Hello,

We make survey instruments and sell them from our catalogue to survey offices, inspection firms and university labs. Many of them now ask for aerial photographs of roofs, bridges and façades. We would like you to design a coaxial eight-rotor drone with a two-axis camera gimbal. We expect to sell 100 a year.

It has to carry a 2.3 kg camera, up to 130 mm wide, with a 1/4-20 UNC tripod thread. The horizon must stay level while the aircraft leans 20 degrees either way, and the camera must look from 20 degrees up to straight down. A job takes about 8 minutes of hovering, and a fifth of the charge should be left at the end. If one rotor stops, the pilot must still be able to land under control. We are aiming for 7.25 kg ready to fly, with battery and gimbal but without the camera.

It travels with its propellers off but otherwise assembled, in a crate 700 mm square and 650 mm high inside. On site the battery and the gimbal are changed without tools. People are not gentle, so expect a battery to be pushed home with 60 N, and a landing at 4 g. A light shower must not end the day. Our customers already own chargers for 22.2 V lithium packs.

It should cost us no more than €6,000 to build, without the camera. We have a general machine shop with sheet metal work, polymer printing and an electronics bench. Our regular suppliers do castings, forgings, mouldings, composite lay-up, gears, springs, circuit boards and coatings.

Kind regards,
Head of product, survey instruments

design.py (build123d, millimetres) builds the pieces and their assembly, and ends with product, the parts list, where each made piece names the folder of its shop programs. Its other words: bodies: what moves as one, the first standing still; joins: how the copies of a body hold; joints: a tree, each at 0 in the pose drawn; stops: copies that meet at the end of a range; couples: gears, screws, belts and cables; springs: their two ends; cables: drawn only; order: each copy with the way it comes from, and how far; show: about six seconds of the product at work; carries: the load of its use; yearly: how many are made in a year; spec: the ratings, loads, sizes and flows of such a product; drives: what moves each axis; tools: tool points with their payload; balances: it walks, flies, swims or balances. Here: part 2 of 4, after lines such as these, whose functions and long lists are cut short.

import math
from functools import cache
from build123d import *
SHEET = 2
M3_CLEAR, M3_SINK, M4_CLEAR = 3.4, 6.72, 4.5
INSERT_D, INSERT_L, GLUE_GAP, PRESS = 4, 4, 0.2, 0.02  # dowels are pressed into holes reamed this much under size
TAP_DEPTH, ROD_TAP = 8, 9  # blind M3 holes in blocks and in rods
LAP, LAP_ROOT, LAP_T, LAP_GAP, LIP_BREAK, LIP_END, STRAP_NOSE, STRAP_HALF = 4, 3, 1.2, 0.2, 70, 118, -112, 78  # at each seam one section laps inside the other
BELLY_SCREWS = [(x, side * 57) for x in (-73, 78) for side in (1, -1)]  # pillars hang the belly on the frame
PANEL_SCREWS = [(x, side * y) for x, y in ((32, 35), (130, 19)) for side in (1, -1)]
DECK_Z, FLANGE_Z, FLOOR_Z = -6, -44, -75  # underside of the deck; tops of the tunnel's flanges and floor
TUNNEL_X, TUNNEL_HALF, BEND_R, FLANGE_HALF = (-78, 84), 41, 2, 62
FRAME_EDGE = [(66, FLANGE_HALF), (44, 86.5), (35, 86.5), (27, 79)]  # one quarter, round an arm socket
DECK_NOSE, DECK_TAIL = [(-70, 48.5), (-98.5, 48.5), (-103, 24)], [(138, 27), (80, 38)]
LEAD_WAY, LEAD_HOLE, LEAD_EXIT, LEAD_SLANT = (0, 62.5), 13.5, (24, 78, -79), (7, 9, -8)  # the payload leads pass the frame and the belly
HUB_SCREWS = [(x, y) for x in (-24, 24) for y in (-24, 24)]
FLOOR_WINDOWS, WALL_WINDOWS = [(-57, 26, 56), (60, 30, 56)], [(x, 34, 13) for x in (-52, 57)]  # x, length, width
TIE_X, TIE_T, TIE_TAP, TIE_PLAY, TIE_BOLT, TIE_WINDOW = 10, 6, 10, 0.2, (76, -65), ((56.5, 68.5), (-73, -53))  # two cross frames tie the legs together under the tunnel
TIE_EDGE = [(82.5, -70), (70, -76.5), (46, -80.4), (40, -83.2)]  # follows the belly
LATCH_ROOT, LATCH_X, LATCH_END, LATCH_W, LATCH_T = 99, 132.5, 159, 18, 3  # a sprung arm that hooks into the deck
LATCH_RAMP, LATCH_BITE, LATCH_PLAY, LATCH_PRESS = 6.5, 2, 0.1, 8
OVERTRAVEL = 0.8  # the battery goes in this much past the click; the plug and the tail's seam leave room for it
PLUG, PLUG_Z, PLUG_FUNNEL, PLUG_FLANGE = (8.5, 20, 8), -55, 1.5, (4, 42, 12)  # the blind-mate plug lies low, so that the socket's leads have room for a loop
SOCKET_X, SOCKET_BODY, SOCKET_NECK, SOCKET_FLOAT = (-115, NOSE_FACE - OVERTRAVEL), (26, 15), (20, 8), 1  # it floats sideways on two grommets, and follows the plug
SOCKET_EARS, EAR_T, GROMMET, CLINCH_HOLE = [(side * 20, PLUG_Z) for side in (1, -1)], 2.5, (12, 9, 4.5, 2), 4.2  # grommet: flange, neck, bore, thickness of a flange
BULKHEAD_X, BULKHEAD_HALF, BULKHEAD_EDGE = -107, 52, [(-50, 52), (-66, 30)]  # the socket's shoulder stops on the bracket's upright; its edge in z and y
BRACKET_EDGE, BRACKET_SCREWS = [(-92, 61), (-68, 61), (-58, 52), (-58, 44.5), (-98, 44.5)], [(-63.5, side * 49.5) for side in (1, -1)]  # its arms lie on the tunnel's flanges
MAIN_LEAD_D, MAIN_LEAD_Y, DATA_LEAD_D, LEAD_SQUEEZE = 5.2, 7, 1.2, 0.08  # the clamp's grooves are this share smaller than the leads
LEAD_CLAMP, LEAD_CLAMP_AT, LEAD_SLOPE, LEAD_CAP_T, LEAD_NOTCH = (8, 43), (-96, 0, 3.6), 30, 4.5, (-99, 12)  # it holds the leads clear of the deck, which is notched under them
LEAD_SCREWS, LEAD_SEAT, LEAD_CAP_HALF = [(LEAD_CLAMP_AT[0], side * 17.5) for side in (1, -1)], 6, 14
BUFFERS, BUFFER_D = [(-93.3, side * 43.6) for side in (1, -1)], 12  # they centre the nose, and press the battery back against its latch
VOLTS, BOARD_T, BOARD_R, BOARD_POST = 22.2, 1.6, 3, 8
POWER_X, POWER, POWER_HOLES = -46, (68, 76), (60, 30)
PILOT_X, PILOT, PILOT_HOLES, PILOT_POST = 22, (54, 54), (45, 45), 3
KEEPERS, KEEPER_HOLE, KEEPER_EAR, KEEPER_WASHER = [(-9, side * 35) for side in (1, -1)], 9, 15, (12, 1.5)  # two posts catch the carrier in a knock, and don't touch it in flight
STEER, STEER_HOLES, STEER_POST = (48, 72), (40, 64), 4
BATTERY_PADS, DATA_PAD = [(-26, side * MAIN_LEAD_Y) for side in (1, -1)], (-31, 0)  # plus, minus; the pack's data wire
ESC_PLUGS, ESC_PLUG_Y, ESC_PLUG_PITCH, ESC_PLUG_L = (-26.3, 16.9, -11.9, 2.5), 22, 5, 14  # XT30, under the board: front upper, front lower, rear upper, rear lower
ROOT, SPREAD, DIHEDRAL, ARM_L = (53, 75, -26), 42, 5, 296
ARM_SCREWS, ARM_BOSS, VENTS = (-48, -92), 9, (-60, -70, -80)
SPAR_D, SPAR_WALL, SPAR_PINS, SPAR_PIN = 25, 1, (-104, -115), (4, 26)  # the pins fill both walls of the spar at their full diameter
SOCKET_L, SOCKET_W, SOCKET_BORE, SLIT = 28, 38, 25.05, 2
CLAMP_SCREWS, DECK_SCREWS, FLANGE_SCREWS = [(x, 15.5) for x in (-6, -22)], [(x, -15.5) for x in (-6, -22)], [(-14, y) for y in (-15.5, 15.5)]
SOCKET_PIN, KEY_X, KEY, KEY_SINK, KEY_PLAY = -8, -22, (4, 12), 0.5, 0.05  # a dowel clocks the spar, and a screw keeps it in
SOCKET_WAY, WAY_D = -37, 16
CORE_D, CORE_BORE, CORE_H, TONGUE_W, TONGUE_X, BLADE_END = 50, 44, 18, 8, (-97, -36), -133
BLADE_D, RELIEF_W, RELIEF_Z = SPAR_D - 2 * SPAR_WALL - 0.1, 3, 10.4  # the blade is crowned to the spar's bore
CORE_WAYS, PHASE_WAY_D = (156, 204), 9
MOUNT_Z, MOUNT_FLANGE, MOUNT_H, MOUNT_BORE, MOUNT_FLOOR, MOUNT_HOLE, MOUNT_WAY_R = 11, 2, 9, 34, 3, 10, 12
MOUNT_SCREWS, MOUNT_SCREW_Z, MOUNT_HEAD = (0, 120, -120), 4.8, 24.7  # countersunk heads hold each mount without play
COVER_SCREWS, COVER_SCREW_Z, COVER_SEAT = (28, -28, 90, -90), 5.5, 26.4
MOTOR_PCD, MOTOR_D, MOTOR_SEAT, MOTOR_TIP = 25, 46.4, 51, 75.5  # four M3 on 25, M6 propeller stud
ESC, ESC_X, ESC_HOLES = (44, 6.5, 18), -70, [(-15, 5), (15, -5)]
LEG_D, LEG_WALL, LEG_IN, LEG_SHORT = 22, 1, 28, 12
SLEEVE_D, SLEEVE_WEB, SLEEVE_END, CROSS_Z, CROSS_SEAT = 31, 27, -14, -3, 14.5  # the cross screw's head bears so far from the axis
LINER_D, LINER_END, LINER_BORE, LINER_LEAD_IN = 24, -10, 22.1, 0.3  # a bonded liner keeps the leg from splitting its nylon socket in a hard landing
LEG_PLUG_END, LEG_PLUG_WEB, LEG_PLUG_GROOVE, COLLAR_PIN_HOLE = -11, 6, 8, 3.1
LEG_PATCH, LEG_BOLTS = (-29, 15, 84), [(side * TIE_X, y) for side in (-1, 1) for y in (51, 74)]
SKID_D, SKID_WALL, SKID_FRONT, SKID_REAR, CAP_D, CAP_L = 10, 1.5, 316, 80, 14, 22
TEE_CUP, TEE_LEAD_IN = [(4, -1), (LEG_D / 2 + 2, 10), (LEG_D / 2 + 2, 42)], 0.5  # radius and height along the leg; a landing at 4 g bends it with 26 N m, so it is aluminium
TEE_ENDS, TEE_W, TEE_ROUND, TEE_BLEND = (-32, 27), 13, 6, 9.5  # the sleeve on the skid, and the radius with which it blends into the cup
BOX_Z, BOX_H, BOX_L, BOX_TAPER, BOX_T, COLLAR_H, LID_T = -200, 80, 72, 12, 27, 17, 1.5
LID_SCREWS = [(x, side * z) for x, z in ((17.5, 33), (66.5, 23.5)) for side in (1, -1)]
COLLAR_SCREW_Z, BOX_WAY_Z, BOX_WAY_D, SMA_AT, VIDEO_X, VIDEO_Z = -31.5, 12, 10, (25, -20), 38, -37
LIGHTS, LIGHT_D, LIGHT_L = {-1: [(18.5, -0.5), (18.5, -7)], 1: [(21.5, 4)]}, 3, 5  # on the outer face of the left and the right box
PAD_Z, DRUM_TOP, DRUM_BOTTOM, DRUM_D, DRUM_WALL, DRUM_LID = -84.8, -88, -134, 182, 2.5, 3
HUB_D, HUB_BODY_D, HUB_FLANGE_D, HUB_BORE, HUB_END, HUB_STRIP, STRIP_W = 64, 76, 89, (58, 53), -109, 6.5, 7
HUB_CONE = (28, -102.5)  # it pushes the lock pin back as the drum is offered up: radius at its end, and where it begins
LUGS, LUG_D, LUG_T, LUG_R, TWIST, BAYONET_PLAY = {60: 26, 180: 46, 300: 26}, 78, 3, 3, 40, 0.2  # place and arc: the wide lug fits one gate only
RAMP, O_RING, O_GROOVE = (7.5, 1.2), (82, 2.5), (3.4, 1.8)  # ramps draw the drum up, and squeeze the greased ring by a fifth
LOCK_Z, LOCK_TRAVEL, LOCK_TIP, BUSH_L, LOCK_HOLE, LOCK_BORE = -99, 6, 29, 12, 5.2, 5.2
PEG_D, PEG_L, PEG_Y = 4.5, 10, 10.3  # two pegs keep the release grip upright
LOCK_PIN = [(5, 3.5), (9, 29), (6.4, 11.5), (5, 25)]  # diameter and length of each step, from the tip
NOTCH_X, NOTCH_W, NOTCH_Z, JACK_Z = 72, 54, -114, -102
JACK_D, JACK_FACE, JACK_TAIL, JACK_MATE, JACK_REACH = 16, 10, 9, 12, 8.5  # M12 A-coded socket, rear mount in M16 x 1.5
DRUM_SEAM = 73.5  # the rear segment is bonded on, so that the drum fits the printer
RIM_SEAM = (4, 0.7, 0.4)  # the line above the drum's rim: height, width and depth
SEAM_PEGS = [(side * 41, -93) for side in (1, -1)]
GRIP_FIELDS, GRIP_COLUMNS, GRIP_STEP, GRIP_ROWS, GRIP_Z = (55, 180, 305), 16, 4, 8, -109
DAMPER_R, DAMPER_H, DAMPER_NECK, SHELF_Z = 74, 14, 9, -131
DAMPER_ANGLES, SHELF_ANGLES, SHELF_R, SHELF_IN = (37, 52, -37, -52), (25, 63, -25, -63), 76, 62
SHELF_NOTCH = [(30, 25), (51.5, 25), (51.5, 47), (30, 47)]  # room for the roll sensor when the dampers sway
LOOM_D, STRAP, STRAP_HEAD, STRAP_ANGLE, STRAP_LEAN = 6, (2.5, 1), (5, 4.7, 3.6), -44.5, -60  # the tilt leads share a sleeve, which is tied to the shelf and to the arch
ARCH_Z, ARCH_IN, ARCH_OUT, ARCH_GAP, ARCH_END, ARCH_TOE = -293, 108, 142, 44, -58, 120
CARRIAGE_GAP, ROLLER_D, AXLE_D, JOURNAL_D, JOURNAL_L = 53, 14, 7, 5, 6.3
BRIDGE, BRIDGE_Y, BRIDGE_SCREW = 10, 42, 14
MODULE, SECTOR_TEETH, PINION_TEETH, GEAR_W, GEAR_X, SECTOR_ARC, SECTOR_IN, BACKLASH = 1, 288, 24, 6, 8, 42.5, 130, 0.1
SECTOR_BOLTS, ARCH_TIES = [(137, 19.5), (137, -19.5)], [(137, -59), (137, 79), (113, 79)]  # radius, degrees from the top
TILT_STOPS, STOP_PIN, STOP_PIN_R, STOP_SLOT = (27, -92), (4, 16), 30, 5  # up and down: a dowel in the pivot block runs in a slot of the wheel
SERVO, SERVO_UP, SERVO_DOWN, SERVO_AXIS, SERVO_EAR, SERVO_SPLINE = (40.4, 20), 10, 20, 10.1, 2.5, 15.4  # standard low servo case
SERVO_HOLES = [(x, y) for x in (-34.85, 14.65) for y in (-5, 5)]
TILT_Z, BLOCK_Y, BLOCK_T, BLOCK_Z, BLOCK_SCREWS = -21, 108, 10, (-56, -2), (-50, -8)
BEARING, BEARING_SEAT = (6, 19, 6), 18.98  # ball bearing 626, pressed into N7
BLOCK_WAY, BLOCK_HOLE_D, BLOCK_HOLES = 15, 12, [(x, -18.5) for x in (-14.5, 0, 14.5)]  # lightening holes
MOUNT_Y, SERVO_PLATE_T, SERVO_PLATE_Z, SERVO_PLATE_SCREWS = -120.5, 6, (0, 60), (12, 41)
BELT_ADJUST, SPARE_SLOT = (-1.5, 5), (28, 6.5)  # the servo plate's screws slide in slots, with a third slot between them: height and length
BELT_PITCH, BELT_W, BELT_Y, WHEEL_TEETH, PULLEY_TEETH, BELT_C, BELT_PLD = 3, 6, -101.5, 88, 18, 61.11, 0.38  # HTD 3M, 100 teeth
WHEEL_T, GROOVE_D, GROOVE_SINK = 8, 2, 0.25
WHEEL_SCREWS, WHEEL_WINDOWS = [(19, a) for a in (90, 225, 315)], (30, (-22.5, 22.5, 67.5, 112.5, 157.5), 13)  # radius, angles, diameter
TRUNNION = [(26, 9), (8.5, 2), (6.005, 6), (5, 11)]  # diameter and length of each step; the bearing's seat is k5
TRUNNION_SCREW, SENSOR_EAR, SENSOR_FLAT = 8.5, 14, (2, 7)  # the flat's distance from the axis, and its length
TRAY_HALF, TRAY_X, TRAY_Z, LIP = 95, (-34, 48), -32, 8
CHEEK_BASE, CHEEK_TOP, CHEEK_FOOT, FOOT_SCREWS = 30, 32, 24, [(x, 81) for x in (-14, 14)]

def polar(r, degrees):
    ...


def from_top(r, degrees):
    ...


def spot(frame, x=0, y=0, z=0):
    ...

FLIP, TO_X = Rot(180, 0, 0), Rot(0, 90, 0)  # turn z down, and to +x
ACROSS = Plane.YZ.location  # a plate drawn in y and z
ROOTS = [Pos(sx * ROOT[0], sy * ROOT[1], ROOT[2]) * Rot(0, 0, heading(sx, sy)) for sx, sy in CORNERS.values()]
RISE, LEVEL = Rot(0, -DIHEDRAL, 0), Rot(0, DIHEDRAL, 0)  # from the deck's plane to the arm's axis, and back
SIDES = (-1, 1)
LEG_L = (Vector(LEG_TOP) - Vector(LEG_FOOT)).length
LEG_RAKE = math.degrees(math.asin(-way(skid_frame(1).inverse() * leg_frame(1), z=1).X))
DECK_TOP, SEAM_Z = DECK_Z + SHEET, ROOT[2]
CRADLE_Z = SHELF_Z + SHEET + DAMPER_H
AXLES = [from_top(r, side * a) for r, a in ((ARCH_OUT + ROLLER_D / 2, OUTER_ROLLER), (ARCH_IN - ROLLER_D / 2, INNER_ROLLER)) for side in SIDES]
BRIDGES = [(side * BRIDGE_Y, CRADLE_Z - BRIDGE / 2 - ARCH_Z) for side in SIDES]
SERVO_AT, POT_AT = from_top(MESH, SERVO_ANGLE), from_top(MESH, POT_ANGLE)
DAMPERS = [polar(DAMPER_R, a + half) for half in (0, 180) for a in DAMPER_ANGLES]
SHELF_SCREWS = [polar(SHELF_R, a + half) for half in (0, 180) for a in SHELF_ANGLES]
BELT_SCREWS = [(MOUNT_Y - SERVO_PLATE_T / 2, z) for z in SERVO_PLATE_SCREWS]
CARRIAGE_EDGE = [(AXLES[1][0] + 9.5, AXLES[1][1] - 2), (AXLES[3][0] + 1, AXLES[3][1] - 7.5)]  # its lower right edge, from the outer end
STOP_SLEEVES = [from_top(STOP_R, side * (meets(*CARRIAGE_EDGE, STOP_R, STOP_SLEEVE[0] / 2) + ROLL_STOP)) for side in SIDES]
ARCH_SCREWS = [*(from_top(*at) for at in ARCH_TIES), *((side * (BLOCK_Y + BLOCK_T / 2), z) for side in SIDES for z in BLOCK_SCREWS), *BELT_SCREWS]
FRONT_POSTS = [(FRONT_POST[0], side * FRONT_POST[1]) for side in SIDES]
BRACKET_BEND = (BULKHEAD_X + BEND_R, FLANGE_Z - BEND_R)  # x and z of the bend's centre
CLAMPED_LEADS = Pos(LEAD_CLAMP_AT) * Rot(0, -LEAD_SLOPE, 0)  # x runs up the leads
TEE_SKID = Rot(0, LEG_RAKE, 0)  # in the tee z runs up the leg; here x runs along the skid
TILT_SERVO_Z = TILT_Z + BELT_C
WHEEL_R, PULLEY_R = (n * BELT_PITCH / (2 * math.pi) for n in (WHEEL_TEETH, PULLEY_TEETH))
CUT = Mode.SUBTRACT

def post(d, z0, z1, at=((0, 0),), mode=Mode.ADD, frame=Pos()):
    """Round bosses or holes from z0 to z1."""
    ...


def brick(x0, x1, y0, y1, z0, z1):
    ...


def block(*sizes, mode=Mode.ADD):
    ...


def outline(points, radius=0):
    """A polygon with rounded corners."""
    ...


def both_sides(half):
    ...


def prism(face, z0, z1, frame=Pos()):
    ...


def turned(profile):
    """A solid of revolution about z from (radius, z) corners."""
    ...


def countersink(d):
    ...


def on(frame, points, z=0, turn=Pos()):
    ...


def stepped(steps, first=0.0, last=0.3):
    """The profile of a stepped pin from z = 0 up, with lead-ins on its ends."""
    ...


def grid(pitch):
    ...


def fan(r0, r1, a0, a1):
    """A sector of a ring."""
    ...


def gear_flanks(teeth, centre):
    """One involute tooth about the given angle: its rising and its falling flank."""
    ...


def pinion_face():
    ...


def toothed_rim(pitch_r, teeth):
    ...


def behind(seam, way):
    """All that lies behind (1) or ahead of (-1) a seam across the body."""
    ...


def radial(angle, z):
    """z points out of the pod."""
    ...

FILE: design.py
def make_leg_liner():
    with BuildPart() as liner:
        post(LINER_D, LINER_END, LEG_IN)
        post(LINER_BORE, LINER_END, LEG_IN, mode=CUT)
        chamfer(liner.edges().filter_by(GeomType.CIRCLE).group_by(Axis.Z)[0].sort_by(SortBy.RADIUS)[0], LINER_LEAD_IN)
        post(M3_CLEAR, -20, 20, mode=CUT, frame=Pos(0, 0, CROSS_Z) * TO_X)
    return liner.part


def make_leg():
    with BuildPart() as leg:
        post(LEG_D, LEG_SHORT - LEG_L, LEG_IN)
        post(LEG_D - 2 * LEG_WALL, -LEG_L, LEG_IN + 1, mode=CUT)
        post(M3_CLEAR, -20, 20, mode=CUT, frame=Pos(0, 0, CROSS_Z) * TO_X)
        post(COLLAR_PIN_HOLE, -20, 0, mode=CUT, frame=Pos(0, 0, BOX_Z + COLLAR_SCREW_Z) * TO_X)
        post(BOX_WAY_D, 0, 20, mode=CUT, frame=Pos(0, 0, BOX_Z + BOX_WAY_Z) * TO_X)
    return leg.part


def make_leg_plug():
    """Fills the top of the leg, so that its bolt can't crush it; the radio's lead passes in a groove"""
    with BuildPart() as plug:
        with BuildSketch(Plane.XY.offset(LEG_PLUG_END)):
            Circle((LEG_D - GLUE_GAP) / 2 - LEG_WALL)
            with Locations([(0, side * (LEG_PLUG_WEB + LEG_D) / 2) for side in SIDES]):
                RectangleRounded(LEG_PLUG_GROOVE, LEG_D, 2, mode=CUT)
        extrude(amount=LEG_IN - LEG_PLUG_END)
        post(M3_CLEAR, -20, 20, mode=CUT, frame=Pos(0, 0, CROSS_Z) * TO_X)
    return plug.part


def make_skid():
    with BuildPart() as skid:
        with BuildSketch(Plane.YZ.offset(-SKID_FRONT)):
            Circle(SKID_D / 2)
            Circle(SKID_D / 2 - SKID_WALL, mode=CUT)
        extrude(amount=SKID_FRONT + SKID_REAR)
    return skid.part


def tee_cup():
    return turned([(0, TEE_CUP[0][1]), *TEE_CUP, (0, TEE_CUP[-1][1])])


def tee_web():
    """The sleeve from the side, with the blends that rise into the cup."""
    (front, rear), half, (r, _), top = TEE_ENDS, TEE_W / 2, TEE_CUP[1], TEE_CUP[-1][1]
    rake = math.radians(LEG_RAKE)
    along = lambda x, z: tuple(spot(TEE_SKID, x, 0, z))[::2]
    heels = [(x, half / math.cos(rake) - x * math.tan(rake)) for x in (r - 0.3, 0.3 - r)]
    with BuildSketch() as web:
        add(outline([along(front, half), along(front, -half), along(rear, -half), along(rear, half), heels[0], *((x, top) for x, _ in heels), heels[1]]))
        fillet([v for v in web.vertices() if any(math.dist((v.X, v.Y), heel) < 0.01 for heel in heels)], TEE_BLEND)
    return web.sketch.face()


def tee_foot():
    with BuildPart() as foot:
        add(prism(tee_web(), -TEE_W / 2, TEE_W / 2, Plane.XZ.location))
        sides = [edge for edge in foot.edges().filter_by(Axis.Y, reverse=True) if abs(edge.length - TEE_W) > 0.01 and edge.center().Z < TEE_CUP[-1][1] - 0.01]
        fillet(sides, TEE_ROUND)
    return foot.part


def make_skid_tee():
    with BuildPart() as tee:
        add([tee_cup(), tee_foot()])
        post(LEG_D + GLUE_GAP, LEG_SHORT, TEE_CUP[-1][1], mode=CUT)
        chamfer(tee.edges().group_by(Axis.Z)[-1].sort_by(SortBy.LENGTH)[0], TEE_LEAD_IN)
        post(SKID_D + GLUE_GAP, *TEE_ENDS, mode=CUT, frame=TEE_SKID * TO_X)
    return tee.part


def box_plan(inset=0.0, front=0.0):
    half = [(front, BOX_H / 2 - inset), (LEG_D / 2 + 3.5, BOX_H / 2 - inset), (BOX_L - inset, BOX_H / 2 - BOX_TAPER - inset)]
    return both_sides(half if front < LEG_D / 2 else [(front, half[0][1]), half[2]])


def make_radio_box(side=1):
    """The lid is on the inner face."""
    flat, lid = Plane.XZ.location, BOX_T / 2 - LID_T
    with BuildPart() as box:
        add(prism(outline(box_plan()), -BOX_T / 2, BOX_T / 2, flat))
        fillet(box.edges().filter_by(Axis.Y).group_by(Axis.X)[-1], 3)
        fillet([edge for edge in box.edges().group_by(Axis.Y)[-1] if edge.center().X > 1], 1.5)
        for end in SIDES:
            post(BOX_T, end * BOX_H / 2, end * (BOX_H / 2 - COLLAR_H))
        post(9, -CROSS_SEAT - 1, 0, frame=Pos(0, 0, COLLAR_SCREW_Z) * TO_X)
        add(prism(outline(box_plan(-1, LEG_D / 2 + 1.5)), lid, BOX_T, flat), mode=CUT)
        add(prism(outline(box_plan(2, LEG_D / 2 + 4.5), 2), -BOX_T / 2 + 1.6, BOX_T, flat), mode=CUT)
        post(6.5, -BOX_T / 2 + 1, lid, LID_SCREWS, frame=flat)
        post(1.7, lid - 7, BOX_T, LID_SCREWS, CUT, flat)
        post(LEG_D + GLUE_GAP, -BOX_H, BOX_H, mode=CUT)
        post(INSERT_D, -20, 0, mode=CUT, frame=Pos(0, 0, COLLAR_SCREW_Z) * TO_X)
        post(BOX_WAY_D - 1.5, 0, 20, mode=CUT, frame=Pos(0, 0, BOX_WAY_Z) * TO_X)  # keeps the lead off the tube's edge
        post(6.5, BOX_L - 5, BOX_L + 1, mode=CUT, frame=TO_X)
        post(LIGHT_D + GLUE_GAP, -BOX_T, 0, LIGHTS[side], CUT, flat)
        if side > 0:
            post(14, VIDEO_Z, VIDEO_Z + 5, [(VIDEO_X, 0)])
            post(9, VIDEO_Z - 1, VIDEO_Z + 7, [(VIDEO_X, 0)], CUT)
        else:
            mirror(about=Plane.XZ, mode=Mode.REPLACE)
    return box.part


def make_radio_lid(side=1):
    with BuildPart() as lid:
        with BuildSketch():
            add(outline(box_plan(0, LEG_D / 2 + 1.7), 3))
            with Locations(LID_SCREWS):
                Circle(1.25, mode=CUT)
            if side > 0:
                with Locations(SMA_AT):
                    Circle(3.25, mode=CUT)
        extrude(amount=LID_T)
    return lid.part


# ---- Payload adapter
@cache
def whole_drum():
    r, lid, inside = DRUM_D / 2, DRUM_TOP - DRUM_LID, DRUM_D / 2 - DRUM_WALL
    side_w = 2 * r * math.sin(math.radians(GRIP_STEP / 2))
    rise, groove = side_w / math.sqrt(3), 0.35
    field = GRIP_ROWS * rise
    lock = Pos(0, 0, LOCK_Z) * Rot(0, -90, 0)
    with BuildPart() as drum:
        with BuildSketch(Plane.XZ) as section:
            add(outline([(HUB_D / 2 + 0.2, DRUM_TOP), (r - 2, DRUM_TOP), (r, DRUM_TOP - 2), (r, DRUM_BOTTOM), (inside, DRUM_BOTTOM), (inside, lid), (HUB_D / 2 + 0.2, lid)]))
            fillet(section.vertices().group_by(Axis.Y)[0].sort_by(Axis.X)[-1], 2)
        revolve(axis=Axis.Z)
        add(sleeve(DRUM_D + 1, DRUM_D - 2 * RIM_SEAM[2], RIM_SEAM[1], DRUM_BOTTOM + RIM_SEAM[0]), mode=CUT)
        gate, groove_r = LUG_D / 2 + 0.4, sum(O_RING) / 2
        add(sleeve(2 * groove_r + 10, 2 * gate + 0.4, O_GROOVE[1] + 1, lid - O_GROOVE[1]))
        add(sleeve(2 * groove_r + O_GROOVE[0], 2 * groove_r - O_GROOVE[0], O_GROOVE[1], DRUM_TOP - O_GROOVE[1]), mode=CUT)
        ramp = prism(outline([(-1, lid), (-1, lid + RAMP[1]), (0, lid + RAMP[1]), (RAMP[0], lid)]), 28, gate + 1, ACROSS) & sleeve(2 * gate, HUB_D - 4, 10, lid - 5)
        for lug, arc in LUGS.items():  # gates, ramps and end stops of the bayonet
            add([prism(fan(20, gate, lug - TWIST - arc / 2, lug - TWIST + arc / 2), lid - 1, DRUM_TOP + 1), ramp.rotate(Axis.Z, lug - TWIST + arc / 2)], mode=CUT)
            add(prism(fan(HUB_D / 2 + LUG_R, gate + 1, lug + arc / 2 - 4, lug + arc / 2 + 6), lid - LUG_T, lid))
        add([brick(DRUM_SEAM - 6, DRUM_SEAM + 4, y - 3.5, y + 3.5, z - 3.5, lid) for y, z in SEAM_PEGS])
        block(-inside - 1, -LUG_D / 2 - 2, -7.5, 7.5, LOCK_Z - 7.5, lid)
        add(brick(NOTCH_X - DRUM_WALL, r, -NOTCH_W / 2 - DRUM_WALL, NOTCH_W / 2 + DRUM_WALL, NOTCH_Z - DRUM_WALL, lid) & Solid.make_cylinder(r - 1, 100, Plane((0, 0, -150))))
        block(NOTCH_X, r + 1, -NOTCH_W / 2, NOTCH_W / 2, NOTCH_Z, DRUM_TOP + 1, mode=CUT)
        post(JACK_D + 0.2, NOTCH_X - 5, NOTCH_X + 1, mode=CUT, frame=Pos(0, 0, JACK_Z) * TO_X)
        post(9, SHELF_Z + SHEET, lid, SHELF_SCREWS)
        add([brick(SHELF_R, inside + 1, -1, 1, SHELF_Z + SHEET + 1, lid).rotate(Axis.Z, a + half) for a in SHELF_ANGLES for half in (0, 180)])
        post(INSERT_D, SHELF_Z, SHELF_Z + SHEET + 8, SHELF_SCREWS, CUT)
        # the grip: fields of raised triangles, flush with the wall
        add([prism(fan(r - 0.6, r + 1, a - GRIP_COLUMNS * GRIP_STEP / 2, a + GRIP_COLUMNS * GRIP_STEP / 2), GRIP_Z - field / 2, GRIP_Z + field / 2) for a in GRIP_FIELDS], mode=CUT)
        tooth = prism(outline([(-side_w / 2 + groove, -rise + 1.7 * groove), (side_w / 2 - 2 * groove, 0), (-side_w / 2 + groove, rise - 1.7 * groove)]), r - 1, r - 0.03)
        places = [Rot(0, 0, a + (column - (GRIP_COLUMNS - 1) / 2) * GRIP_STEP) * Pos(0, 0, GRIP_Z + (row - GRIP_ROWS / 2) * rise) * ACROSS * Rot(0, 0, 180 * ((row + column) % 2))
                  for a in GRIP_FIELDS for column in range(GRIP_COLUMNS) for row in range(1, GRIP_ROWS)]
        add([tooth.moved(place) for place in places if (spot(place, z=r) - spot(lock, z=r)).length > 15], clean=False)
        post(15, r - 1.5, r, frame=lock)
        post(LOCK_PIN[1][0] + 0.3, 30, r + 1, mode=CUT, frame=lock)
        post(11.1, r - BUSH_L, r + 1, mode=CUT, frame=lock)
        post(PEG_D + 0.6, r - PEG_L - 1, r + 1, [(0, side * PEG_Y) for side in SIDES], CUT, lock)
    return drum.part


def make_drum():
    with BuildPart() as drum:
        add(whole_drum(), clean=False)
        add(behind(DRUM_SEAM, 1), mode=CUT, clean=False)
        post(3 + 2 * LAP_GAP, DRUM_SEAM - 7, DRUM_SEAM, SEAM_PEGS, CUT, ACROSS)
    return drum.part


def make_drum_segment():
    with BuildPart() as segment:
        add(whole_drum(), clean=False)
        add(behind(DRUM_SEAM, -1), mode=CUT, clean=False)
        post(3, DRUM_SEAM - LAP, DRUM_SEAM + 1, SEAM_PEGS, frame=ACROSS)
    return segment.part


def make_release_grip():
    """Hangs on the end of the lock pin: x runs forward from the drum's wall."""
    with BuildPart() as grip:
        with BuildSketch(Plane.XZ):
            add(outline([(1.5, 6), (13, 6), (35, -19), (29, -24), (13, -7), (1.5, -7)], 1.5))
        extrude(amount=13, both=True)
        post(PEG_D, -PEG_L, 2, [(0, side * PEG_Y) for side in SIDES], frame=TO_X)
        post(LOCK_PIN[-1][0] + 0.2, 0, 7, mode=CUT, frame=TO_X)
        post(M3_CLEAR, 0, 12, mode=CUT, frame=TO_X)
        post(6.4, 10, 30, mode=CUT, frame=TO_X)
    return grip.part


# ---- Frame
def socket_spots(points):
    return [tuple(spot(root, x, y))[:2] for root in ROOTS for x, y in points]


def frame_edge():
    """The right edge of the frame, from the rear arm socket to the front one."""
    return [*FRAME_EDGE, *((-x, y) for x, y in reversed(FRAME_EDGE))]


def leg_bolts():
    return [(x, side * y) for side in SIDES for x, y in LEG_BOLTS]


def board_posts():
    """Under the power board, and through the ears of the autopilot's carrier."""
    return [*((POWER_X + x, y) for x, y in grid(POWER_HOLES)), *((PILOT_X + x, y) for x, y in KEEPERS)]


def post_spots():
    return [*board_posts(), *PANEL_SCREWS, *FRONT_POSTS]


def deck_face():
    with BuildSketch() as deck:
        add(outline(both_sides([*DECK_TAIL, *frame_edge(), *DECK_NOSE]), 4))
        with Locations([*socket_spots([*CLAMP_SCREWS, *DECK_SCREWS, (SOCKET_PIN, 0)]), *leg_bolts(), *BUFFERS, *post_spots()]):
            Circle(M3_CLEAR / 2, mode=CUT)
        with Locations(LEAD_SCREWS):
            Circle(CLINCH_HOLE / 2, mode=CUT)
        with Locations(socket_spots([(SOCKET_WAY, 0)])):
            Circle(WAY_D / 2, mode=CUT)
        with Locations((LATCH_X + LATCH_PLAY, 0)):
            Rectangle(LATCH_RAMP + 2 * OVERTRAVEL, LATCH_W + 2, align=(Align.MAX, Align.CENTER), mode=CUT)  # the battery's latch
        with Locations(both_sides([LEAD_WAY])):
            Circle(LEAD_HOLE / 2, mode=CUT)  # the payload leads bear on the leg sockets, clear of these edges
        for x, length, width in ((-46, 44, 48), (86, 58, 36)):
            with Locations((x, 0)):
                RectangleRounded(length, width, 6, mode=CUT)
        with Locations((LEAD_NOTCH[0], 0)):
            RectangleRounded(30, 2 * LEAD_NOTCH[1], 3, align=(Align.MAX, Align.CENTER), mode=CUT)
    return deck.sketch.face()


def make_deck():
    with BuildPart() as deck:
        extrude(deck_face(), amount=SHEET)
        with Locations(post_spots()):
            add(countersink(M3_SINK), mode=CUT)
    return deck.part


def tunnel_plan():
    with BuildSketch() as plan:
        add(outline(both_sides([(TUNNEL_X[1], FLANGE_HALF), *frame_edge(), (TUNNEL_X[0], FLANGE_HALF)]), 2))
        with Locations([*socket_spots(FLANGE_SCREWS), *leg_bolts(), *BELLY_SCREWS, *BRACKET_SCREWS, *HUB_SCREWS]):
            Circle(M3_CLEAR / 2, mode=CUT)
        with Locations(both_sides([LEAD_WAY])):
            Circle(LEAD_HOLE / 2, mode=CUT)  # the payload leads bear on the leg sockets, clear of these edges
        for x, length, width in FLOOR_WINDOWS:
            with Locations((x, 0)):
                RectangleRounded(length, width, 6, mode=CUT)
    return plan.sketch.face()


def make_tunnel():
    """A hat section: the battery slides in it, and its flanges carry the sockets."""
    h, t, out = TUNNEL_HALF, SHEET, 100
    with BuildPart() as tunnel:
        with BuildSketch(Plane.YZ.offset(TUNNEL_X[0])) as hat:
            add(outline([(-out, FLANGE_Z), (-h, FLANGE_Z), (-h, FLOOR_Z), (h, FLOOR_Z), (h, FLANGE_Z), (out, FLANGE_Z), (out, FLANGE_Z - t),
                         (h + t, FLANGE_Z - t), (h + t, FLOOR_Z - t), (-h - t, FLOOR_Z - t), (-h - t, FLANGE_Z - t), (-out, FLANGE_Z - t)]))
            for radius, corners in ((BEND_R, ((h, FLOOR_Z), (h + t, FLANGE_Z - t))), (BEND_R + t, ((h, FLANGE_Z), (h + t, FLOOR_Z - t)))):
                fillet([v for v in hat.vertices() if any(math.dist((abs(v.X), v.Y), c) < 0.01 for c in corners)], radius)
        extrude(amount=TUNNEL_X[1] - TUNNEL_X[0])
        add(prism(tunnel_plan(), FLOOR_Z - 5, 0), mode=Mode.INTERSECT)
        with BuildSketch(Plane.XZ):
            for x, length, width in WALL_WINDOWS:
                with Locations((x, (FLOOR_Z + FLANGE_Z - t) / 2)):
                    SlotOverall(length, width)
        extrude(amount=h + t + 1, both=True, mode=CUT)
        with Locations(on(Pos(), HUB_SCREWS, FLOOR_Z, FLIP)):
            add(countersink(M3_SINK), mode=CUT)
    return tunnel.part


def bracket_plan():
    """The bracket's arms, and the bar that joins them behind the bend."""
    with BuildSketch() as plan:
        add(outline(both_sides([(BRACKET_BEND[0], BULKHEAD_HALF), *BRACKET_EDGE])))
        fillet([v for v in plan.vertices() if v.X > BRACKET_BEND[0] + 1], 3)
        with Locations(BELLY_SCREWS[:2]):
            Circle(M3_CLEAR / 2, mode=CUT)
        with Locations(BRACKET_SCREWS):
            Circle(CLINCH_HOLE / 2, mode=CUT)
    return plan.sketch.face()

def bulkhead_face():
    """The bracket's upright, drawn in z and y."""
    with BuildSketch() as face:
        add(outline(both_sides([(BRACKET_BEND[1], BULKHEAD_HALF), *BULKHEAD_EDGE])))
        fillet([v for v in face.vertices() if v.X < BRACKET_BEND[1] - 1], 3)
        with Locations((PLUG_Z, 0)):
            RectangleRounded(*(size + 2 * SOCKET_FLOAT for size in SOCKET_NECK[::-1]), 2, mode=CUT)
        with Locations([(z, y) for y, z in SOCKET_EARS]):
            Circle(CLINCH_HOLE / 2, mode=CUT)
    return face.sketch.face()


def make_socket_bracket():
    """Takes the battery's push from the socket back into the tunnel."""
    with BuildPart() as bracket:
        with BuildSketch(Plane.XZ):
            with Locations(BRACKET_BEND):
                add(fan(BEND_R, BEND_R + SHEET, 90, 180))
        extrude(amount=BULKHEAD_HALF, both=True)
        add(prism(bracket_plan(), FLANGE_Z, FLANGE_Z + SHEET))
        add(prism(bulkhead_face(), 0, SHEET, Plane((BULKHEAD_X, 0, 0), x_dir=(0, 0, 1), z_dir=(-1, 0, 0)).location))
    return bracket.part


def under_leads(spare=0.0):
    """All below the lead clamp's parting, which follows the leads, and is level under the screws."""
    (x, _, z), half = LEAD_CLAMP_AT, LEAD_NOTCH[1]
    slope = math.tan(math.radians(LEAD_SLOPE)) * LEAD_CLAMP[0] / 2
    middle = outline([(x + way * LEAD_CLAMP[0] / 2, high) for way, high in ((-1, DECK_TOP), (1, DECK_TOP), (1, z + slope), (-1, z - slope))])
    return [prism(middle, -half - spare, half + spare, Plane.XZ.location), *(brick(x - 10, x + 10, side * (half - spare), side * 30, DECK_TOP, z) for side in SIDES)]


def whole_lead_clamp():
    x, half = LEAD_CLAMP_AT[0], LEAD_CAP_HALF
    with BuildPart() as clamp:
        add(prism(outline(grid(LEAD_CLAMP), 2), DECK_TOP, 20, Pos(x, 0)))
        add(brick(-20, 20, -half, half, LEAD_CAP_T, 30).moved(CLAMPED_LEADS), mode=CUT)
        for side in SIDES:
            block(x - 10, x + 10, side * half, side * 30, LEAD_SEAT, 20, mode=CUT)
        for d, lanes in ((MAIN_LEAD_D, (MAIN_LEAD_Y, -MAIN_LEAD_Y)), (DATA_LEAD_D, (0,))):
            post(round(d * (1 - LEAD_SQUEEZE), 1), -10, 10, [(0, y) for y in lanes], CUT, CLAMPED_LEADS * TO_X)
        post(M3_CLEAR, DECK_TOP, LEAD_SEAT, LEAD_SCREWS, CUT)
    return clamp.part


def make_lead_saddle():
    with BuildPart() as saddle:
        add(under_leads())
        add(whole_lead_clamp(), mode=Mode.INTERSECT)
    return saddle.part


def make_lead_cap():
    with BuildPart() as cap:
        add(whole_lead_clamp())
        add(under_leads(LAP_GAP), mode=CUT)
    return cap.part


def carrier_face():
    with BuildSketch() as carrier:
        RectangleRounded(*PILOT, BOARD_R)
        with Locations((KEEPERS[0][0], 0)):
            SlotCenterToCenter(2 * KEEPERS[0][1], KEEPER_EAR, rotation=90)
        with Locations(KEEPERS):
            Circle(KEEPER_HOLE / 2, mode=CUT)
        with Locations(grid(PILOT_HOLES)):
            Circle(1.5, mode=CUT)
    return carrier.sketch.face()


def make_autopilot_carrier():
    return plate(carrier_face())


def cross_frame_face():
    """Drawn in y and z, round the tunnel."""
    top, wall, floor, (window_y, window_z) = FLANGE_Z - SHEET, TUNNEL_HALF + SHEET + TIE_PLAY, FLOOR_Z - SHEET - TIE_PLAY, TIE_WINDOW
    half = [(wall, floor), (wall, top), (TIE_EDGE[0][0], top), *TIE_EDGE]
    with BuildSketch() as frame:
        add(outline([*half, *((-y, z) for y, z in reversed(half))]))
        for radius, z in ((BEND_R + SHEET, floor), (BEND_R + TIE_PLAY, top)):
            fillet([v for v in frame.vertices() if math.dist((abs(v.X), v.Y), (wall, z)) < 0.01], radius)
        for side in SIDES:
            add(outline([(side * window_y[i], window_z[k]) for i, k in ((0, 0), (1, 0), (1, 1), (0, 1))], 5), mode=CUT)
        with Locations(tie_bolts()):
            Circle(M4_CLEAR / 2, mode=CUT)
    return frame.sketch.face()


def tie_bolts():
    return [(side * TIE_BOLT[0], TIE_BOLT[1]) for side in SIDES]


def tie_taps():
    """In the top edge, under the leg sockets' bolts."""
    return [(side * y, FLANGE_Z - SHEET, TIE_T / 2) for side in SIDES for x, y in LEG_BOLTS if x > 0]


def make_cross_frame():
    with BuildPart() as frame:
        extrude(cross_frame_face(), amount=TIE_T, dir=(0, 0, 1))
        for mouth in tie_taps():
            post(3, 0, TIE_TAP, mode=CUT, frame=Pos(mouth) * Rot(90, 0, 0))
    return frame.part


SOCKET_Z = (FLANGE_Z - ROOT[2], DECK_Z - ROOT[2])
CLAMP_TAP = 30


def socket_side():
    """The socket's outline from the side, about its bore: it lies level, but its outer face is square to the arm."""
    lean = math.tan(math.radians(DIHEDRAL))
    corners = [(-SOCKET_L, SOCKET_Z[0]), *((-lean * z, z) for z in SOCKET_Z), (-SOCKET_L, SOCKET_Z[1])]
    return [(point.X, point.Z) for point in (spot(LEVEL, x, 0, z) for x, z in corners)]


def make_arm_socket():
    """A slit clamp; x runs along the bore."""
    low, high = SOCKET_Z
    with BuildPart() as socket:
        with BuildSketch(Plane.XZ):
            add(outline(socket_side()))
        extrude(amount=SOCKET_W / 2, both=True)
        post(SOCKET_BORE, -2 * SOCKET_L, 0, mode=CUT, frame=TO_X)
        chamfer(socket.edges().filter_by(GeomType.CIRCLE).sort_by(Axis.X)[-1], 0.5)
        block(-2 * SOCKET_L, 1, 0, SOCKET_W, -SLIT / 2, SLIT / 2, mode=CUT)
        post(KEY[0] - PRESS, 0, high, [(KEY_X, 0)], CUT, LEVEL)
        post(3, 0, high, [(SOCKET_PIN, 0)], CUT, LEVEL)
        post(3, high - CLAMP_TAP, high, CLAMP_SCREWS, CUT, LEVEL)
        for x, y in CLAMP_SCREWS:
            post(M3_CLEAR, x * math.tan(math.radians(DIHEDRAL)), high, [(x, y)], CUT, LEVEL)
        post(3, high - TAP_DEPTH, high, DECK_SCREWS, CUT, LEVEL)
        post(3, low, low + TAP_DEPTH, FLANGE_SCREWS, CUT, LEVEL)
    return socket.part


def core_face():
    with BuildSketch() as plan:
        Circle(CORE_D / 2)
        with Locations((BLADE_END / 2, 0)):
            Rectangle(-BLADE_END, TONGUE_W)
        fillet(plan.vertices().group_by(Axis.X)[1], 5.5)
        fillet(plan.vertices().group_by(Axis.X)[0], 2)
    return plan.sketch.face()


MOUNT_SINK = M3_SINK + CORE_D - 2 * MOUNT_HEAD  # the countersink, at the ring's crest


def controller_screws():
    """x and z of each screw of both speed controllers."""
    return [(ESC_X + x, side * z) for side in SIDES for x, z in ESC_HOLES]


def make_pod_core():
    """A ring for the two motor mounts. Its tongue carries the fairing and cools the controllers, and ends in a blade that is bonded and pinned in the spar."""
    shoulder, neck = TONGUE_X
    with BuildPart() as core:
        extrude(core_face(), amount=SPAR_D / 2, both=True)
        add(sleeve(2 * SPAR_D, BLADE_D, shoulder - BLADE_END, BLADE_END).moved(TO_X), mode=CUT)
        for side in SIDES:
            block(neck, CORE_D, -CORE_D, CORE_D, side * CORE_H / 2, side * SPAR_D, mode=CUT)
            block(shoulder - RELIEF_W, shoulder, -TONGUE_W, TONGUE_W, side * RELIEF_Z, side * SPAR_D, mode=CUT)
            post(3, side * (SPAR_D / 2 - TAP_DEPTH), side * SPAR_D, [(x, 0) for x in ARM_SCREWS], CUT)
            for angle in COVER_SCREWS:
                post(M3_CLEAR, 15, 30, mode=CUT, frame=radial(angle, side * COVER_SCREW_Z))
            for angle in MOUNT_SCREWS:
                post(M3_CLEAR, 15, 30, mode=CUT, frame=radial(angle, side * MOUNT_SCREW_Z))
                add(countersink(MOUNT_SINK).moved(radial(angle, side * MOUNT_SCREW_Z) * Pos(0, 0, CORE_D / 2) * FLIP), mode=CUT)
        Hole(CORE_BORE / 2)
        post(SPAR_PIN[0] - PRESS, -SPAR_D, SPAR_D, [(x, 0) for x in SPAR_PINS], CUT)
        post(3, -TONGUE_W, TONGUE_W, controller_screws(), CUT, Plane.XZ.location)
        for angle in CORE_WAYS:
            post(PHASE_WAY_D, 15, CORE_D / 2 + 3, mode=CUT, frame=radial(angle, 0))
    return core.part


def motor_screws():
    return [polar(MOTOR_PCD / 2, 45 + 90 * k) for k in range(4)]


def mount_ways():
    return [polar(MOUNT_WAY_R, 90 * k) for k in range(4)]


def mount_taps():
    return [(angle, z - MOUNT_Z) for angles, z in ((COVER_SCREWS, COVER_SCREW_Z), (MOUNT_SCREWS, MOUNT_SCREW_Z)) for angle in angles]


def mount_profile():
    spigot = CORE_BORE / 2 - 0.04
    return [(spigot - 0.5, -MOUNT_H), (spigot, 0.5 - MOUNT_H), (spigot, -MOUNT_FLANGE), (CORE_D / 2 - 0.1, -MOUNT_FLANGE), (CORE_D / 2 - 0.1, 0)]


def make_motor_mount():
    with BuildPart() as mount:
        add(turned([*mount_profile(), (MOUNT_HOLE / 2, 0), (MOUNT_HOLE / 2, -MOUNT_FLOOR), (MOUNT_BORE / 2, -MOUNT_FLOOR), (MOUNT_BORE / 2, -MOUNT_H)]))
        post(M3_CLEAR, -MOUNT_FLOOR, 0, motor_screws(), CUT)
        post(PHASE_WAY_D, -MOUNT_FLOOR, 0, mount_ways(), CUT)
        for angle, z in mount_taps():
            post(3, 16, 23, mode=CUT, frame=radial(angle, z))
    return mount.part


# ---- Bayonet and its lock
LUG_TOP, HUB_TOP, HUB_FACE = DRUM_TOP - DRUM_LID, FLOOR_Z - SHEET, DRUM_TOP + BAYONET_PLAY


def lug_gaps():
    lugs = list(LUGS.items())
    return [(a + arc_a / 2, a + (b - a) % 360 - arc_b / 2) for (a, arc_a), (b, arc_b) in zip(lugs, [*lugs[1:], lugs[0]])]


def make_adapter_hub():
    """Screwed to the tunnel's floor, metal on metal; the cross frames pass through its grooves."""
    r, body, flange, (wide, narrow), (tip, cone) = HUB_D / 2, HUB_BODY_D / 2, HUB_FLANGE_D / 2, (d / 2 for d in HUB_BORE), HUB_CONE
    with BuildSketch(Plane.XY.offset(LUG_TOP)) as collar:
        Circle(LUG_D / 2)
        for gap in lug_gaps():
            add(fan(r, LUG_D / 2 + 1, *gap), mode=CUT)
            for angle in gap:
                with Locations(Rot(0, 0, angle) * Pos(r + 10, 0)):
                    SlotOverall(20, 2 * LUG_R, mode=CUT)
        Circle(r - 1, mode=CUT)
    with BuildPart() as hub:
        add(turned([(wide, HUB_TOP), (body, HUB_TOP), (body, PAD_Z), (flange, PAD_Z), (flange, HUB_FACE), (r, HUB_FACE), (r, cone), (tip, HUB_END), (narrow, HUB_END), (narrow, HUB_END + 2), (wide, cone)]))
        extrude(collar.sketch, amount=-LUG_T)
        for side in SIDES:
            block(side * (TIE_X - STRIP_W / 2), side * (TIE_X + STRIP_W / 2), -flange, flange, HUB_TOP - HUB_STRIP, HUB_TOP, mode=CUT)
        post(3, HUB_TOP - TAP_DEPTH, HUB_TOP, HUB_SCREWS, CUT)
        post(LOCK_HOLE, 20, 40, mode=CUT, frame=Pos(0, 0, LOCK_Z) * Rot(0, -90, 0))
    return hub.part


def make_lock_pin():
    length = sum(step for _, step in LOCK_PIN)
    with BuildPart() as pin:
        add(turned(stepped(LOCK_PIN, first=0.5)))
        post(3, length - TAP_DEPTH, length, mode=CUT)
    return pin.part


LOCK_BUSH = [(11, BUSH_L), (14, 1.5)]


def make_lock_bush():
    with BuildPart() as bush:
        add(turned(stepped(LOCK_BUSH, first=0.3)))
        post(LOCK_BORE, 0, 20, mode=CUT)
    return bush.part


SPRING_Z = LOCK_TIP + LOCK_PIN[0][1] + LOCK_PIN[1][1]
SPRING_L, SPRING_D, SPRING_WIRE = DRUM_D / 2 - BUSH_L - SPRING_Z, 8.4, 0.7


def make_lock_spring():
    return sleeve(SPRING_D, SPRING_D - 2 * SPRING_WIRE, SPRING_L)


# ---- Gimbal
def plate(face, thickness=SHEET):
    with BuildPart() as cut:
        extrude(face, amount=thickness, dir=(0, 0, 1))
    return cut.part


def shelf_face():
    outer, edge = DRUM_D / 2 - DRUM_WALL - 1, CARRIAGE_GAP / 2 + SHEET + 2.3
    with BuildSketch() as shelf:
        add(fan(SHELF_IN, outer, -80, 80))
        with Locations((edge - 50, 0)):
            Rectangle(100, 200, mode=CUT)
        fillet(shelf.vertices(), 2)
        with Locations(DAMPERS[:4]):
            Circle(DAMPER_NECK / 2, mode=CUT)
        with Locations(SHELF_SCREWS[:4]):
            Circle(M3_CLEAR / 2, mode=CUT)
        for side in SIDES:
            window = fan(69, 81, *sorted((side * 2.5, side * 18)))
            add(window.fillet_2d(3, window.vertices()), mode=CUT)
        add(outline(SHELF_NOTCH, 2), mode=CUT)
        with Locations(Rot(0, 0, STRAP_ANGLE) * Pos(SHELF_IN + LOOM_D - 0.1, 0)):
            Rectangle(STRAP[1] + 1.5, STRAP[0] + 1, align=(Align.MIN, Align.CENTER), mode=CUT)  # the cable tie's slot
    return shelf.sketch.face()


def make_damper_shelf():
    return plate(shelf_face())


def bridge_screws():
    return [(sx * BRIDGE_SCREW, y) for y, _ in BRIDGES for sx in SIDES]


def cradle_face():
    half = [(52, 28), (68.5, 42), (64, 52), (53, 64), (43, 67.5), (29, 52)]
    with BuildSketch() as cradle:
        add(outline(both_sides([*half, *((-x, y) for x, y in reversed(half))]), 5))
        with Locations(DAMPERS):
            Circle(DAMPER_NECK / 2, mode=CUT)
        with Locations([*bridge_screws(), *grid(STEER_HOLES)]):
            Circle(M3_CLEAR / 2, mode=CUT)
        RectangleRounded(92, 56, 10, mode=CUT)
    return cradle.sketch.face()


def make_cradle():
    return plate(cradle_face())


def make_bridge():
    with BuildPart() as bar:
        Box(CARRIAGE_GAP, BRIDGE, BRIDGE)
        post(3, -BRIDGE, BRIDGE, [(side * BRIDGE_SCREW, 0) for side in SIDES], CUT)
        for side in SIDES:
            post(3, side * (CARRIAGE_GAP / 2 - TAP_DEPTH), side * CARRIAGE_GAP, mode=CUT, frame=TO_X)
    return bar.part


def servo_holes(at):
    return [(at[0] + x, at[1] + y) for x, y in SERVO_HOLES]


def carriage_face(rear):
    top, inner = CRADLE_Z - ARCH_Z, AXLES[3]
    half = [(53, top), *CARRIAGE_EDGE, (inner[0] - 9, inner[1] - 1.5)]
    mirrored = lambda points: [(-y, z) for y, z in points]
    with BuildSketch() as face:
        add(outline([*half, (0, inner[1] + 0.5), *mirrored(half[::-1])], 6.5))
        for window in ([(48, 164), (53, 164), (76, 131), (70, 128), (48, 139)], [(18, 135), (44, 131), (68, 120), (47, 108)]):
            add([outline(window, 2), outline(mirrored(window), 2)], mode=CUT)
        add(outline([(0, 135), (-30, 111), (0, 114), (30, 111)], 2), mode=CUT)
        with BuildLine(mode=Mode.PRIVATE) as middle:
            CenterArc((0, 0), 103.5, 80, 20)
        SlotArc(middle.wire(), 7, mode=CUT)
        with Locations([*AXLES, *BRIDGES]):
            Circle(M3_CLEAR / 2, mode=CUT)
        if rear:
            with Locations((SERVO_AT[0] + SERVO_AXIS - SERVO[0] / 2, SERVO_AT[1])):
                Rectangle(SERVO[0] + 0.5, SERVO[1] + 0.5, mode=CUT)
            with Locations(servo_holes(SERVO_AT)):
                Circle(M3_CLEAR / 2, mode=CUT)
            with Locations(POT_AT):
                Circle(4.85, mode=CUT)
            with Locations((0, top)):
                RectangleRounded(54, 2 * (STEER_POST + 1), 2, mode=CUT)  # the board's plugs
        else:
            with Locations([(side * y, z) for y, z in ((41, 100), (58, 108.5)) for side in SIDES]):
                Circle(1.25, mode=CUT)
    return face.sketch.face()


def make_front_carriage():
    return plate(carriage_face(False))


def make_rear_carriage():
    return plate(carriage_face(True))


def arch_face():
    truss = [[(119, -13), (119, 13), (134, 0)], [(124, 19.5), (132, 4.5), (132, 19.5), (132, 34.5)], [(118.5, 27), (118.5, 50), (134, 39)]]
    windows = [*truss, *([(r, -a) for r, a in window] for window in truss[1:]), [(134, 43), (135, 59), (133, 75), (122, 55)], [(116.5, 58), (128, 77), (120, 88), (118, 75)],
               [(134, -43), (132, -55), (130, -63), (119, -62), (122, -54)]]
    with BuildSketch() as arch:
        with BuildLine():
            ThreePointArc((ARCH_OUT, 0), (0, ARCH_OUT), (-ARCH_OUT, 0))
            ThreePointArc((ARCH_IN, 0), (0, ARCH_IN), (-ARCH_IN, 0))
            for side in SIDES:
                Polyline((side * ARCH_OUT, 0), (side * ARCH_TOE, ARCH_END), (side * ARCH_IN, ARCH_END), (side * ARCH_IN, 0))
        make_face()
        fillet(arch.vertices().group_by(Axis.Y)[0], 2)
        add([outline([from_top(r, a) for r, a in window], 1.8) for window in windows], mode=CUT)
        add([outline([(125, 0), (134, 0), (123, -36), (119.5, -36)], 1.6), outline([(-128.5, 3), (-135, 3), (-127, -27), (-121, -27)], 2)], mode=CUT)
        with Locations([*ARCH_SCREWS, *STOP_SLEEVES, *(from_top(*at) for at in SECTOR_BOLTS)]):
            Circle(M3_CLEAR / 2, mode=CUT)
        with Locations([(y, z + sum(BELT_ADJUST) / 2) for y, z in BELT_SCREWS]):
            SlotCenterToCenter(BELT_ADJUST[1] - BELT_ADJUST[0], M3_CLEAR, rotation=90, mode=CUT)
        with Locations((BELT_SCREWS[0][0], SPARE_SLOT[0])):
            SlotOverall(SPARE_SLOT[1], M3_CLEAR, rotation=90, mode=CUT)
        with Locations([from_top(r, a) for r, a in ((112.5, 0), (112.5, 39), (112.5, -39), (112.5, 61), (138, 39), (138, -39), (138, 59), (113, -78), (137, -78))]):
            Circle(1.25, mode=CUT)
    return arch.sketch.face()


def make_arch_plate():
    return plate(arch_face())


def tapped_rod(steps):
    length = sum(step for _, step in steps)
    with BuildPart() as rod:
        add(turned(stepped(steps, first=0.3)))
        post(3, 0, ROD_TAP, mode=CUT)
        post(3, length - ROD_TAP, length, mode=CUT)
    return rod.part


TIE = [(6, ARCH_GAP)]
AXLE = [(JOURNAL_D - 0.05, JOURNAL_L), (AXLE_D, CARRIAGE_GAP - 2 * JOURNAL_L), (JOURNAL_D - 0.05, JOURNAL_L)]
ROLLER = [(ROLLER_D + 3, 1.5), (ROLLER_D - 0.06, JOURNAL_L - 1.8)]


def make_arch_tie():
    return tapped_rod(TIE)


def make_roller_axle():
    return tapped_rod(AXLE)


def make_roller():
    with BuildPart() as roller:
        add(turned(stepped(ROLLER)))
        post(JOURNAL_D, 0, 10, mode=CUT)
    return roller.part


def sector_blank():
    with BuildSketch() as blank:
        add(fan(SECTOR_IN, MODULE * (SECTOR_TEETH / 2 + 1), 90 - SECTOR_ARC, 90 + SECTOR_ARC))
        with Locations([from_top(*at) for at in SECTOR_BOLTS]):
            Circle(M3_CLEAR / 2, mode=CUT)
    return blank.sketch.face()


def make_roll_sector():
    count = round(SECTOR_ARC * SECTOR_TEETH / 360) + 1
    teeth = [p for k in range(-count, count + 1) for p in gear_flanks(SECTOR_TEETH, 90 + 360 * k / SECTOR_TEETH)]
    with BuildPart() as sector:
        extrude(sector_blank(), amount=GEAR_W, dir=(0, 0, 1))
        extrude(outline([(0, 0), *teeth]), amount=GEAR_W, mode=Mode.INTERSECT)
    return sector.part


POT_SHAFT, POT_HUB, SET_SCREW_L = 6.35, (19, 6), 6


def make_pot_pinion():
    with BuildPart() as pinion:
        extrude(pinion_face(), amount=GEAR_W)
        post(POT_HUB[0], GEAR_W, GEAR_W + POT_HUB[1])
        post(POT_SHAFT, 0, 20, mode=CUT)
        post(3, 0, 10, mode=CUT, frame=Pos(0, 0, GEAR_W + POT_HUB[1] / 2) * TO_X)
    return pinion.part


def make_pivot_block():
    """The bearing's seat opens toward the tray; z runs outward."""
    low, high = (z - TILT_Z for z in BLOCK_Z)
    with BuildPart() as pivot:
        block(-ARCH_GAP / 2, ARCH_GAP / 2, low, high, 0, BLOCK_T)
        post(BEARING_SEAT, 0, BEARING[2], mode=CUT)
        chamfer(pivot.edges().filter_by(GeomType.CIRCLE).sort_by(Axis.Z)[0], 0.3)
        post(BLOCK_WAY, 0, BLOCK_T, mode=CUT)
        post(BLOCK_HOLE_D, 0, BLOCK_T, BLOCK_HOLES, CUT)
        post(STOP_PIN[0] - PRESS, 0, BLOCK_T, [(0, -STOP_PIN_R)], CUT)
        post(3, 0, BLOCK_T, [(side * SENSOR_EAR, 0) for side in SIDES], CUT)
        for side in SIDES:
            post(3, side * (ARCH_GAP / 2 - TAP_DEPTH), side * ARCH_GAP, [(z - TILT_Z, BLOCK_T / 2) for z in BLOCK_SCREWS], CUT, ACROSS)
    return pivot.part


def servo_plate_holes():
    return [(y, TILT_SERVO_Z + x) for x, y in SERVO_HOLES]


def servo_plate_face():
    with BuildSketch() as face:
        with Locations((0, sum(SERVO_PLATE_Z) / 2)):
            Rectangle(ARCH_GAP, SERVO_PLATE_Z[1] - SERVO_PLATE_Z[0])
        with Locations((0, TILT_SERVO_Z + SERVO_AXIS - SERVO[0] / 2)):
            RectangleRounded(SERVO[1] + 2, SERVO[0] + 1, 1.6, mode=CUT)
        with Locations(servo_plate_holes()):
            Circle(2, mode=CUT)
    return face.sketch.face()


def make_servo_plate():
    with BuildPart() as holder:
        extrude(servo_plate_face(), amount=SERVO_PLATE_T)
        for side in SIDES:
            post(3, side * (ARCH_GAP / 2 - TAP_DEPTH), side * ARCH_GAP, [(z, SERVO_PLATE_T / 2) for z in SERVO_PLATE_SCREWS], CUT, ACROSS)
    return holder.part


def make_trunnion():
    end = sum(step for _, step in TRUNNION)
    with BuildPart() as pin:
        add(turned(stepped(TRUNNION)))
        post(3, 0, TRUNNION[0][1], [(0, side * TRUNNION_SCREW) for side in SIDES], CUT)
        block(SENSOR_FLAT[0], 4, -4, 4, end - SENSOR_FLAT[1], end, mode=CUT)  # the flat turns the sensor
    return pin.part


def wheel_windows():
    r, angles, _ = WHEEL_WINDOWS
    return [polar(r, angle) for angle in angles]


def stop_slot():
    """The angles of the slot's two end centres; the pin stands straight under the axis."""
    spare = math.degrees((STOP_SLOT - STOP_PIN[0]) / 2 / STOP_PIN_R)
    return TILT_STOPS[1] - 90 + spare, TILT_STOPS[0] - 90 - spare


def make_tilt_wheel():
    with BuildPart() as wheel:
        with BuildSketch():
            add(toothed_rim(WHEEL_R, WHEEL_TEETH))
            Circle(TRUNNION[0][0] / 2 + 0.05, mode=CUT)
            with Locations([polar(*at) for at in WHEEL_SCREWS]):
                Circle(1.5, mode=CUT)
            with Locations(wheel_windows()):
                Circle(WHEEL_WINDOWS[2] / 2, mode=CUT)
            start, end = stop_slot()
            SlotArc(Edge.make_three_point_arc(*(polar(STOP_PIN_R, a) for a in (start, (start + end) / 2, end))), STOP_SLOT, mode=CUT)
        extrude(amount=WHEEL_T)
    return wheel.part


CHEEK_BEND = TRAY_Z + SHEET + BEND_R  # where the upright begins


def cheek_face():
    """The upright, about the tilt axis."""
    with BuildSketch() as cheek:
        add(outline([(-CHEEK_BASE, CHEEK_BEND), (CHEEK_BASE, CHEEK_BEND), (CHEEK_BASE, CHEEK_BEND + 5), (7, CHEEK_TOP), (-7, CHEEK_TOP), (-CHEEK_BASE, CHEEK_BEND + 5)]))
        fillet(cheek.vertices().group_by(Axis.Y)[-1], 6)
        with Locations([*(polar(*at) for at in WHEEL_SCREWS), *((0, side * TRUNNION_SCREW) for side in SIDES)]):
            Circle(M3_CLEAR / 2, mode=CUT)
        with Locations([(side * 10, 3) for side in SIDES]):
            SlotOverall(14, 4, rotation=90, mode=CUT)
    return cheek.sketch.face()


def make_cheek():
    y, toe = TRAY_HALF, TRAY_HALF + SHEET - CHEEK_FOOT
    with BuildPart() as cheek:
        with BuildSketch(Plane.YZ):
            with Locations((y - BEND_R, CHEEK_BEND)):
                add(fan(BEND_R, BEND_R + SHEET, -90, 0))
            add(outline([(toe, TRAY_Z), (y - BEND_R, TRAY_Z), (y - BEND_R, TRAY_Z + SHEET), (toe, TRAY_Z + SHEET)]))
        extrude(amount=CHEEK_BASE, both=True)
        add(prism(cheek_face(), -y - SHEET, -y, Plane.XZ.location))
        post(M3_CLEAR, TRAY_Z, TRAY_Z + SHEET, FOOT_SCREWS, CUT)
    return cheek.part


def tray_holes():
    with BuildSketch() as holes:
        with Locations((-3, 0)):
            with GridLocations(0, 11.7, 1, 7):
                RectangleRounded(28, 6.6, 2.5)  # 1/4-20 camera screw
            with GridLocations(37, 11.7, 2, 7):
                Circle(1.6)
        with Locations((28.5, 0)):
            with GridLocations(0, 9.7, 1, 6):
                RectangleRounded(17, 6.4, 2.5)
        with Locations([(x, side * y) for x, y in FOOT_SCREWS for side in SIDES]):
            Circle(M3_CLEAR / 2)
        for x, y, d in ((-8, 55, 9), (-20, 55, 5), (20, 58, 6), (32, 46, 6), (0, 68, 5)):
            with Locations([(x, side * y) for side in SIDES]):
                Circle(d / 2)
    return holes.sketch


def make_tray():
    x0, x1, t = *TRAY_X, SHEET
    with BuildPart() as tray:
        with BuildSketch(Plane.XZ) as channel:
            add(outline([(x0, TRAY_Z), (x1, TRAY_Z), (x1, TRAY_Z - LIP), (x1 - t, TRAY_Z - LIP), (x1 - t, TRAY_Z - t), (x0 + t, TRAY_Z - t), (x0 + t, TRAY_Z - LIP), (x0, TRAY_Z - LIP)]))
            inner = channel.vertices().group_by(Axis.Y)[1]
            fillet(channel.vertices().group_by(Axis.Y)[-1], BEND_R + t)
            fillet([v for v in channel.vertices() if any(math.dist((v.X, v.Y), (c.X, c.Y)) < 0.01 for c in inner)], BEND_R)
        extrude(amount=TRAY_HALF, both=True)
        extrude(tray_holes(), amount=-60, dir=(0, 0, 1), mode=CUT)
    return tray.part


# ---- Boards
def bare_board(size, holes, wire_holes=()):
    with BuildPart() as board:
        with BuildSketch():
            RectangleRounded(*size, BOARD_R)
            with Locations(grid(holes)):
                Circle(1.6, mode=CUT)
        extrude(amount=BOARD_T)
        for d, pads in wire_holes:
            post(d, 0, BOARD_T, pads, CUT)
    return board.part


def controller_pads():
    """Plus and minus of each speed controller's socket."""
    return [[(x + side * pole * ESC_PLUG_PITCH / 2, side * ESC_PLUG_Y) for pole in SIDES] for side in SIDES for x in ESC_PLUGS]


def make_power_board():
    return bare_board(POWER, POWER_HOLES, [(4.4, BATTERY_PADS)])


def make_autopilot_board():
    return bare_board(PILOT, PILOT_HOLES)


def make_gimbal_board():
    return bare_board(STEER, STEER_HOLES)


# ---- Bought parts
def hexagon(flats, z0, z1, mode=Mode.ADD, frame=Pos()):
    add(prism(outline([polar(flats / math.sqrt(3), 60 * k) for k in range(6)]), z0, z1, frame), mode=mode)


@cache
def sleeve(d, bore, length, z0=0):
    with BuildPart() as ring:
        post(d, z0, z0 + length)
        post(bore, z0, z0 + length, mode=CUT)
    return ring.part


@cache
def button_screw(d, length):
    head, high, key = {3: (5.7, 1.65, 2), 4: (7.6, 2.2, 2.5)}[d]
    with BuildPart() as screw:
        with BuildSketch(Plane.XZ):
            with BuildLine():
                Polyline((0.2 * head, high), (0, high), (0, -length), (0.38 * d, -length), (d / 2, 0.12 * d - length), (d / 2, 0), (head / 2, 0), (head / 2, 0.15 * high))
                ThreePointArc((head / 2, 0.15 * high), (0.38 * head, 0.68 * high), (0.2 * head, high))
            make_face()
        revolve(axis=Axis.Z)
        hexagon(key, 0.35 * high, high, CUT)
    return screw.part


@cache
def cap_screw(length):
    with BuildPart() as screw:  # M3
        add(turned([(0, -length), (1.15, -length), (1.5, 0.36 - length), (1.5, 0), (2.75, 0), (2.75, 2.7), (2.5, 3), (0, 3)]))
        hexagon(2.5, 1.4, 3, CUT)
    return screw.part


@cache
def sunk_screw(length):
    with BuildPart() as screw:  # M3
        add(turned([(0, -length), (1.2, -length), (1.5, 0.3 - length), (1.5, 1.5 - M3_SINK / 2), (M3_SINK / 2, 0), (0, 0)]))
        hexagon(2, -1.1, 0, CUT)
    return screw.part


def dowel(d, length):
    with BuildPart() as pin:
        add(turned(stepped([(d, length)], d / 10, d / 10)))
    return pin.part


def make_o_ring():
    with BuildPart() as ring:
        Torus(sum(O_RING) / 2, O_RING[1] / 2)
    return ring.part
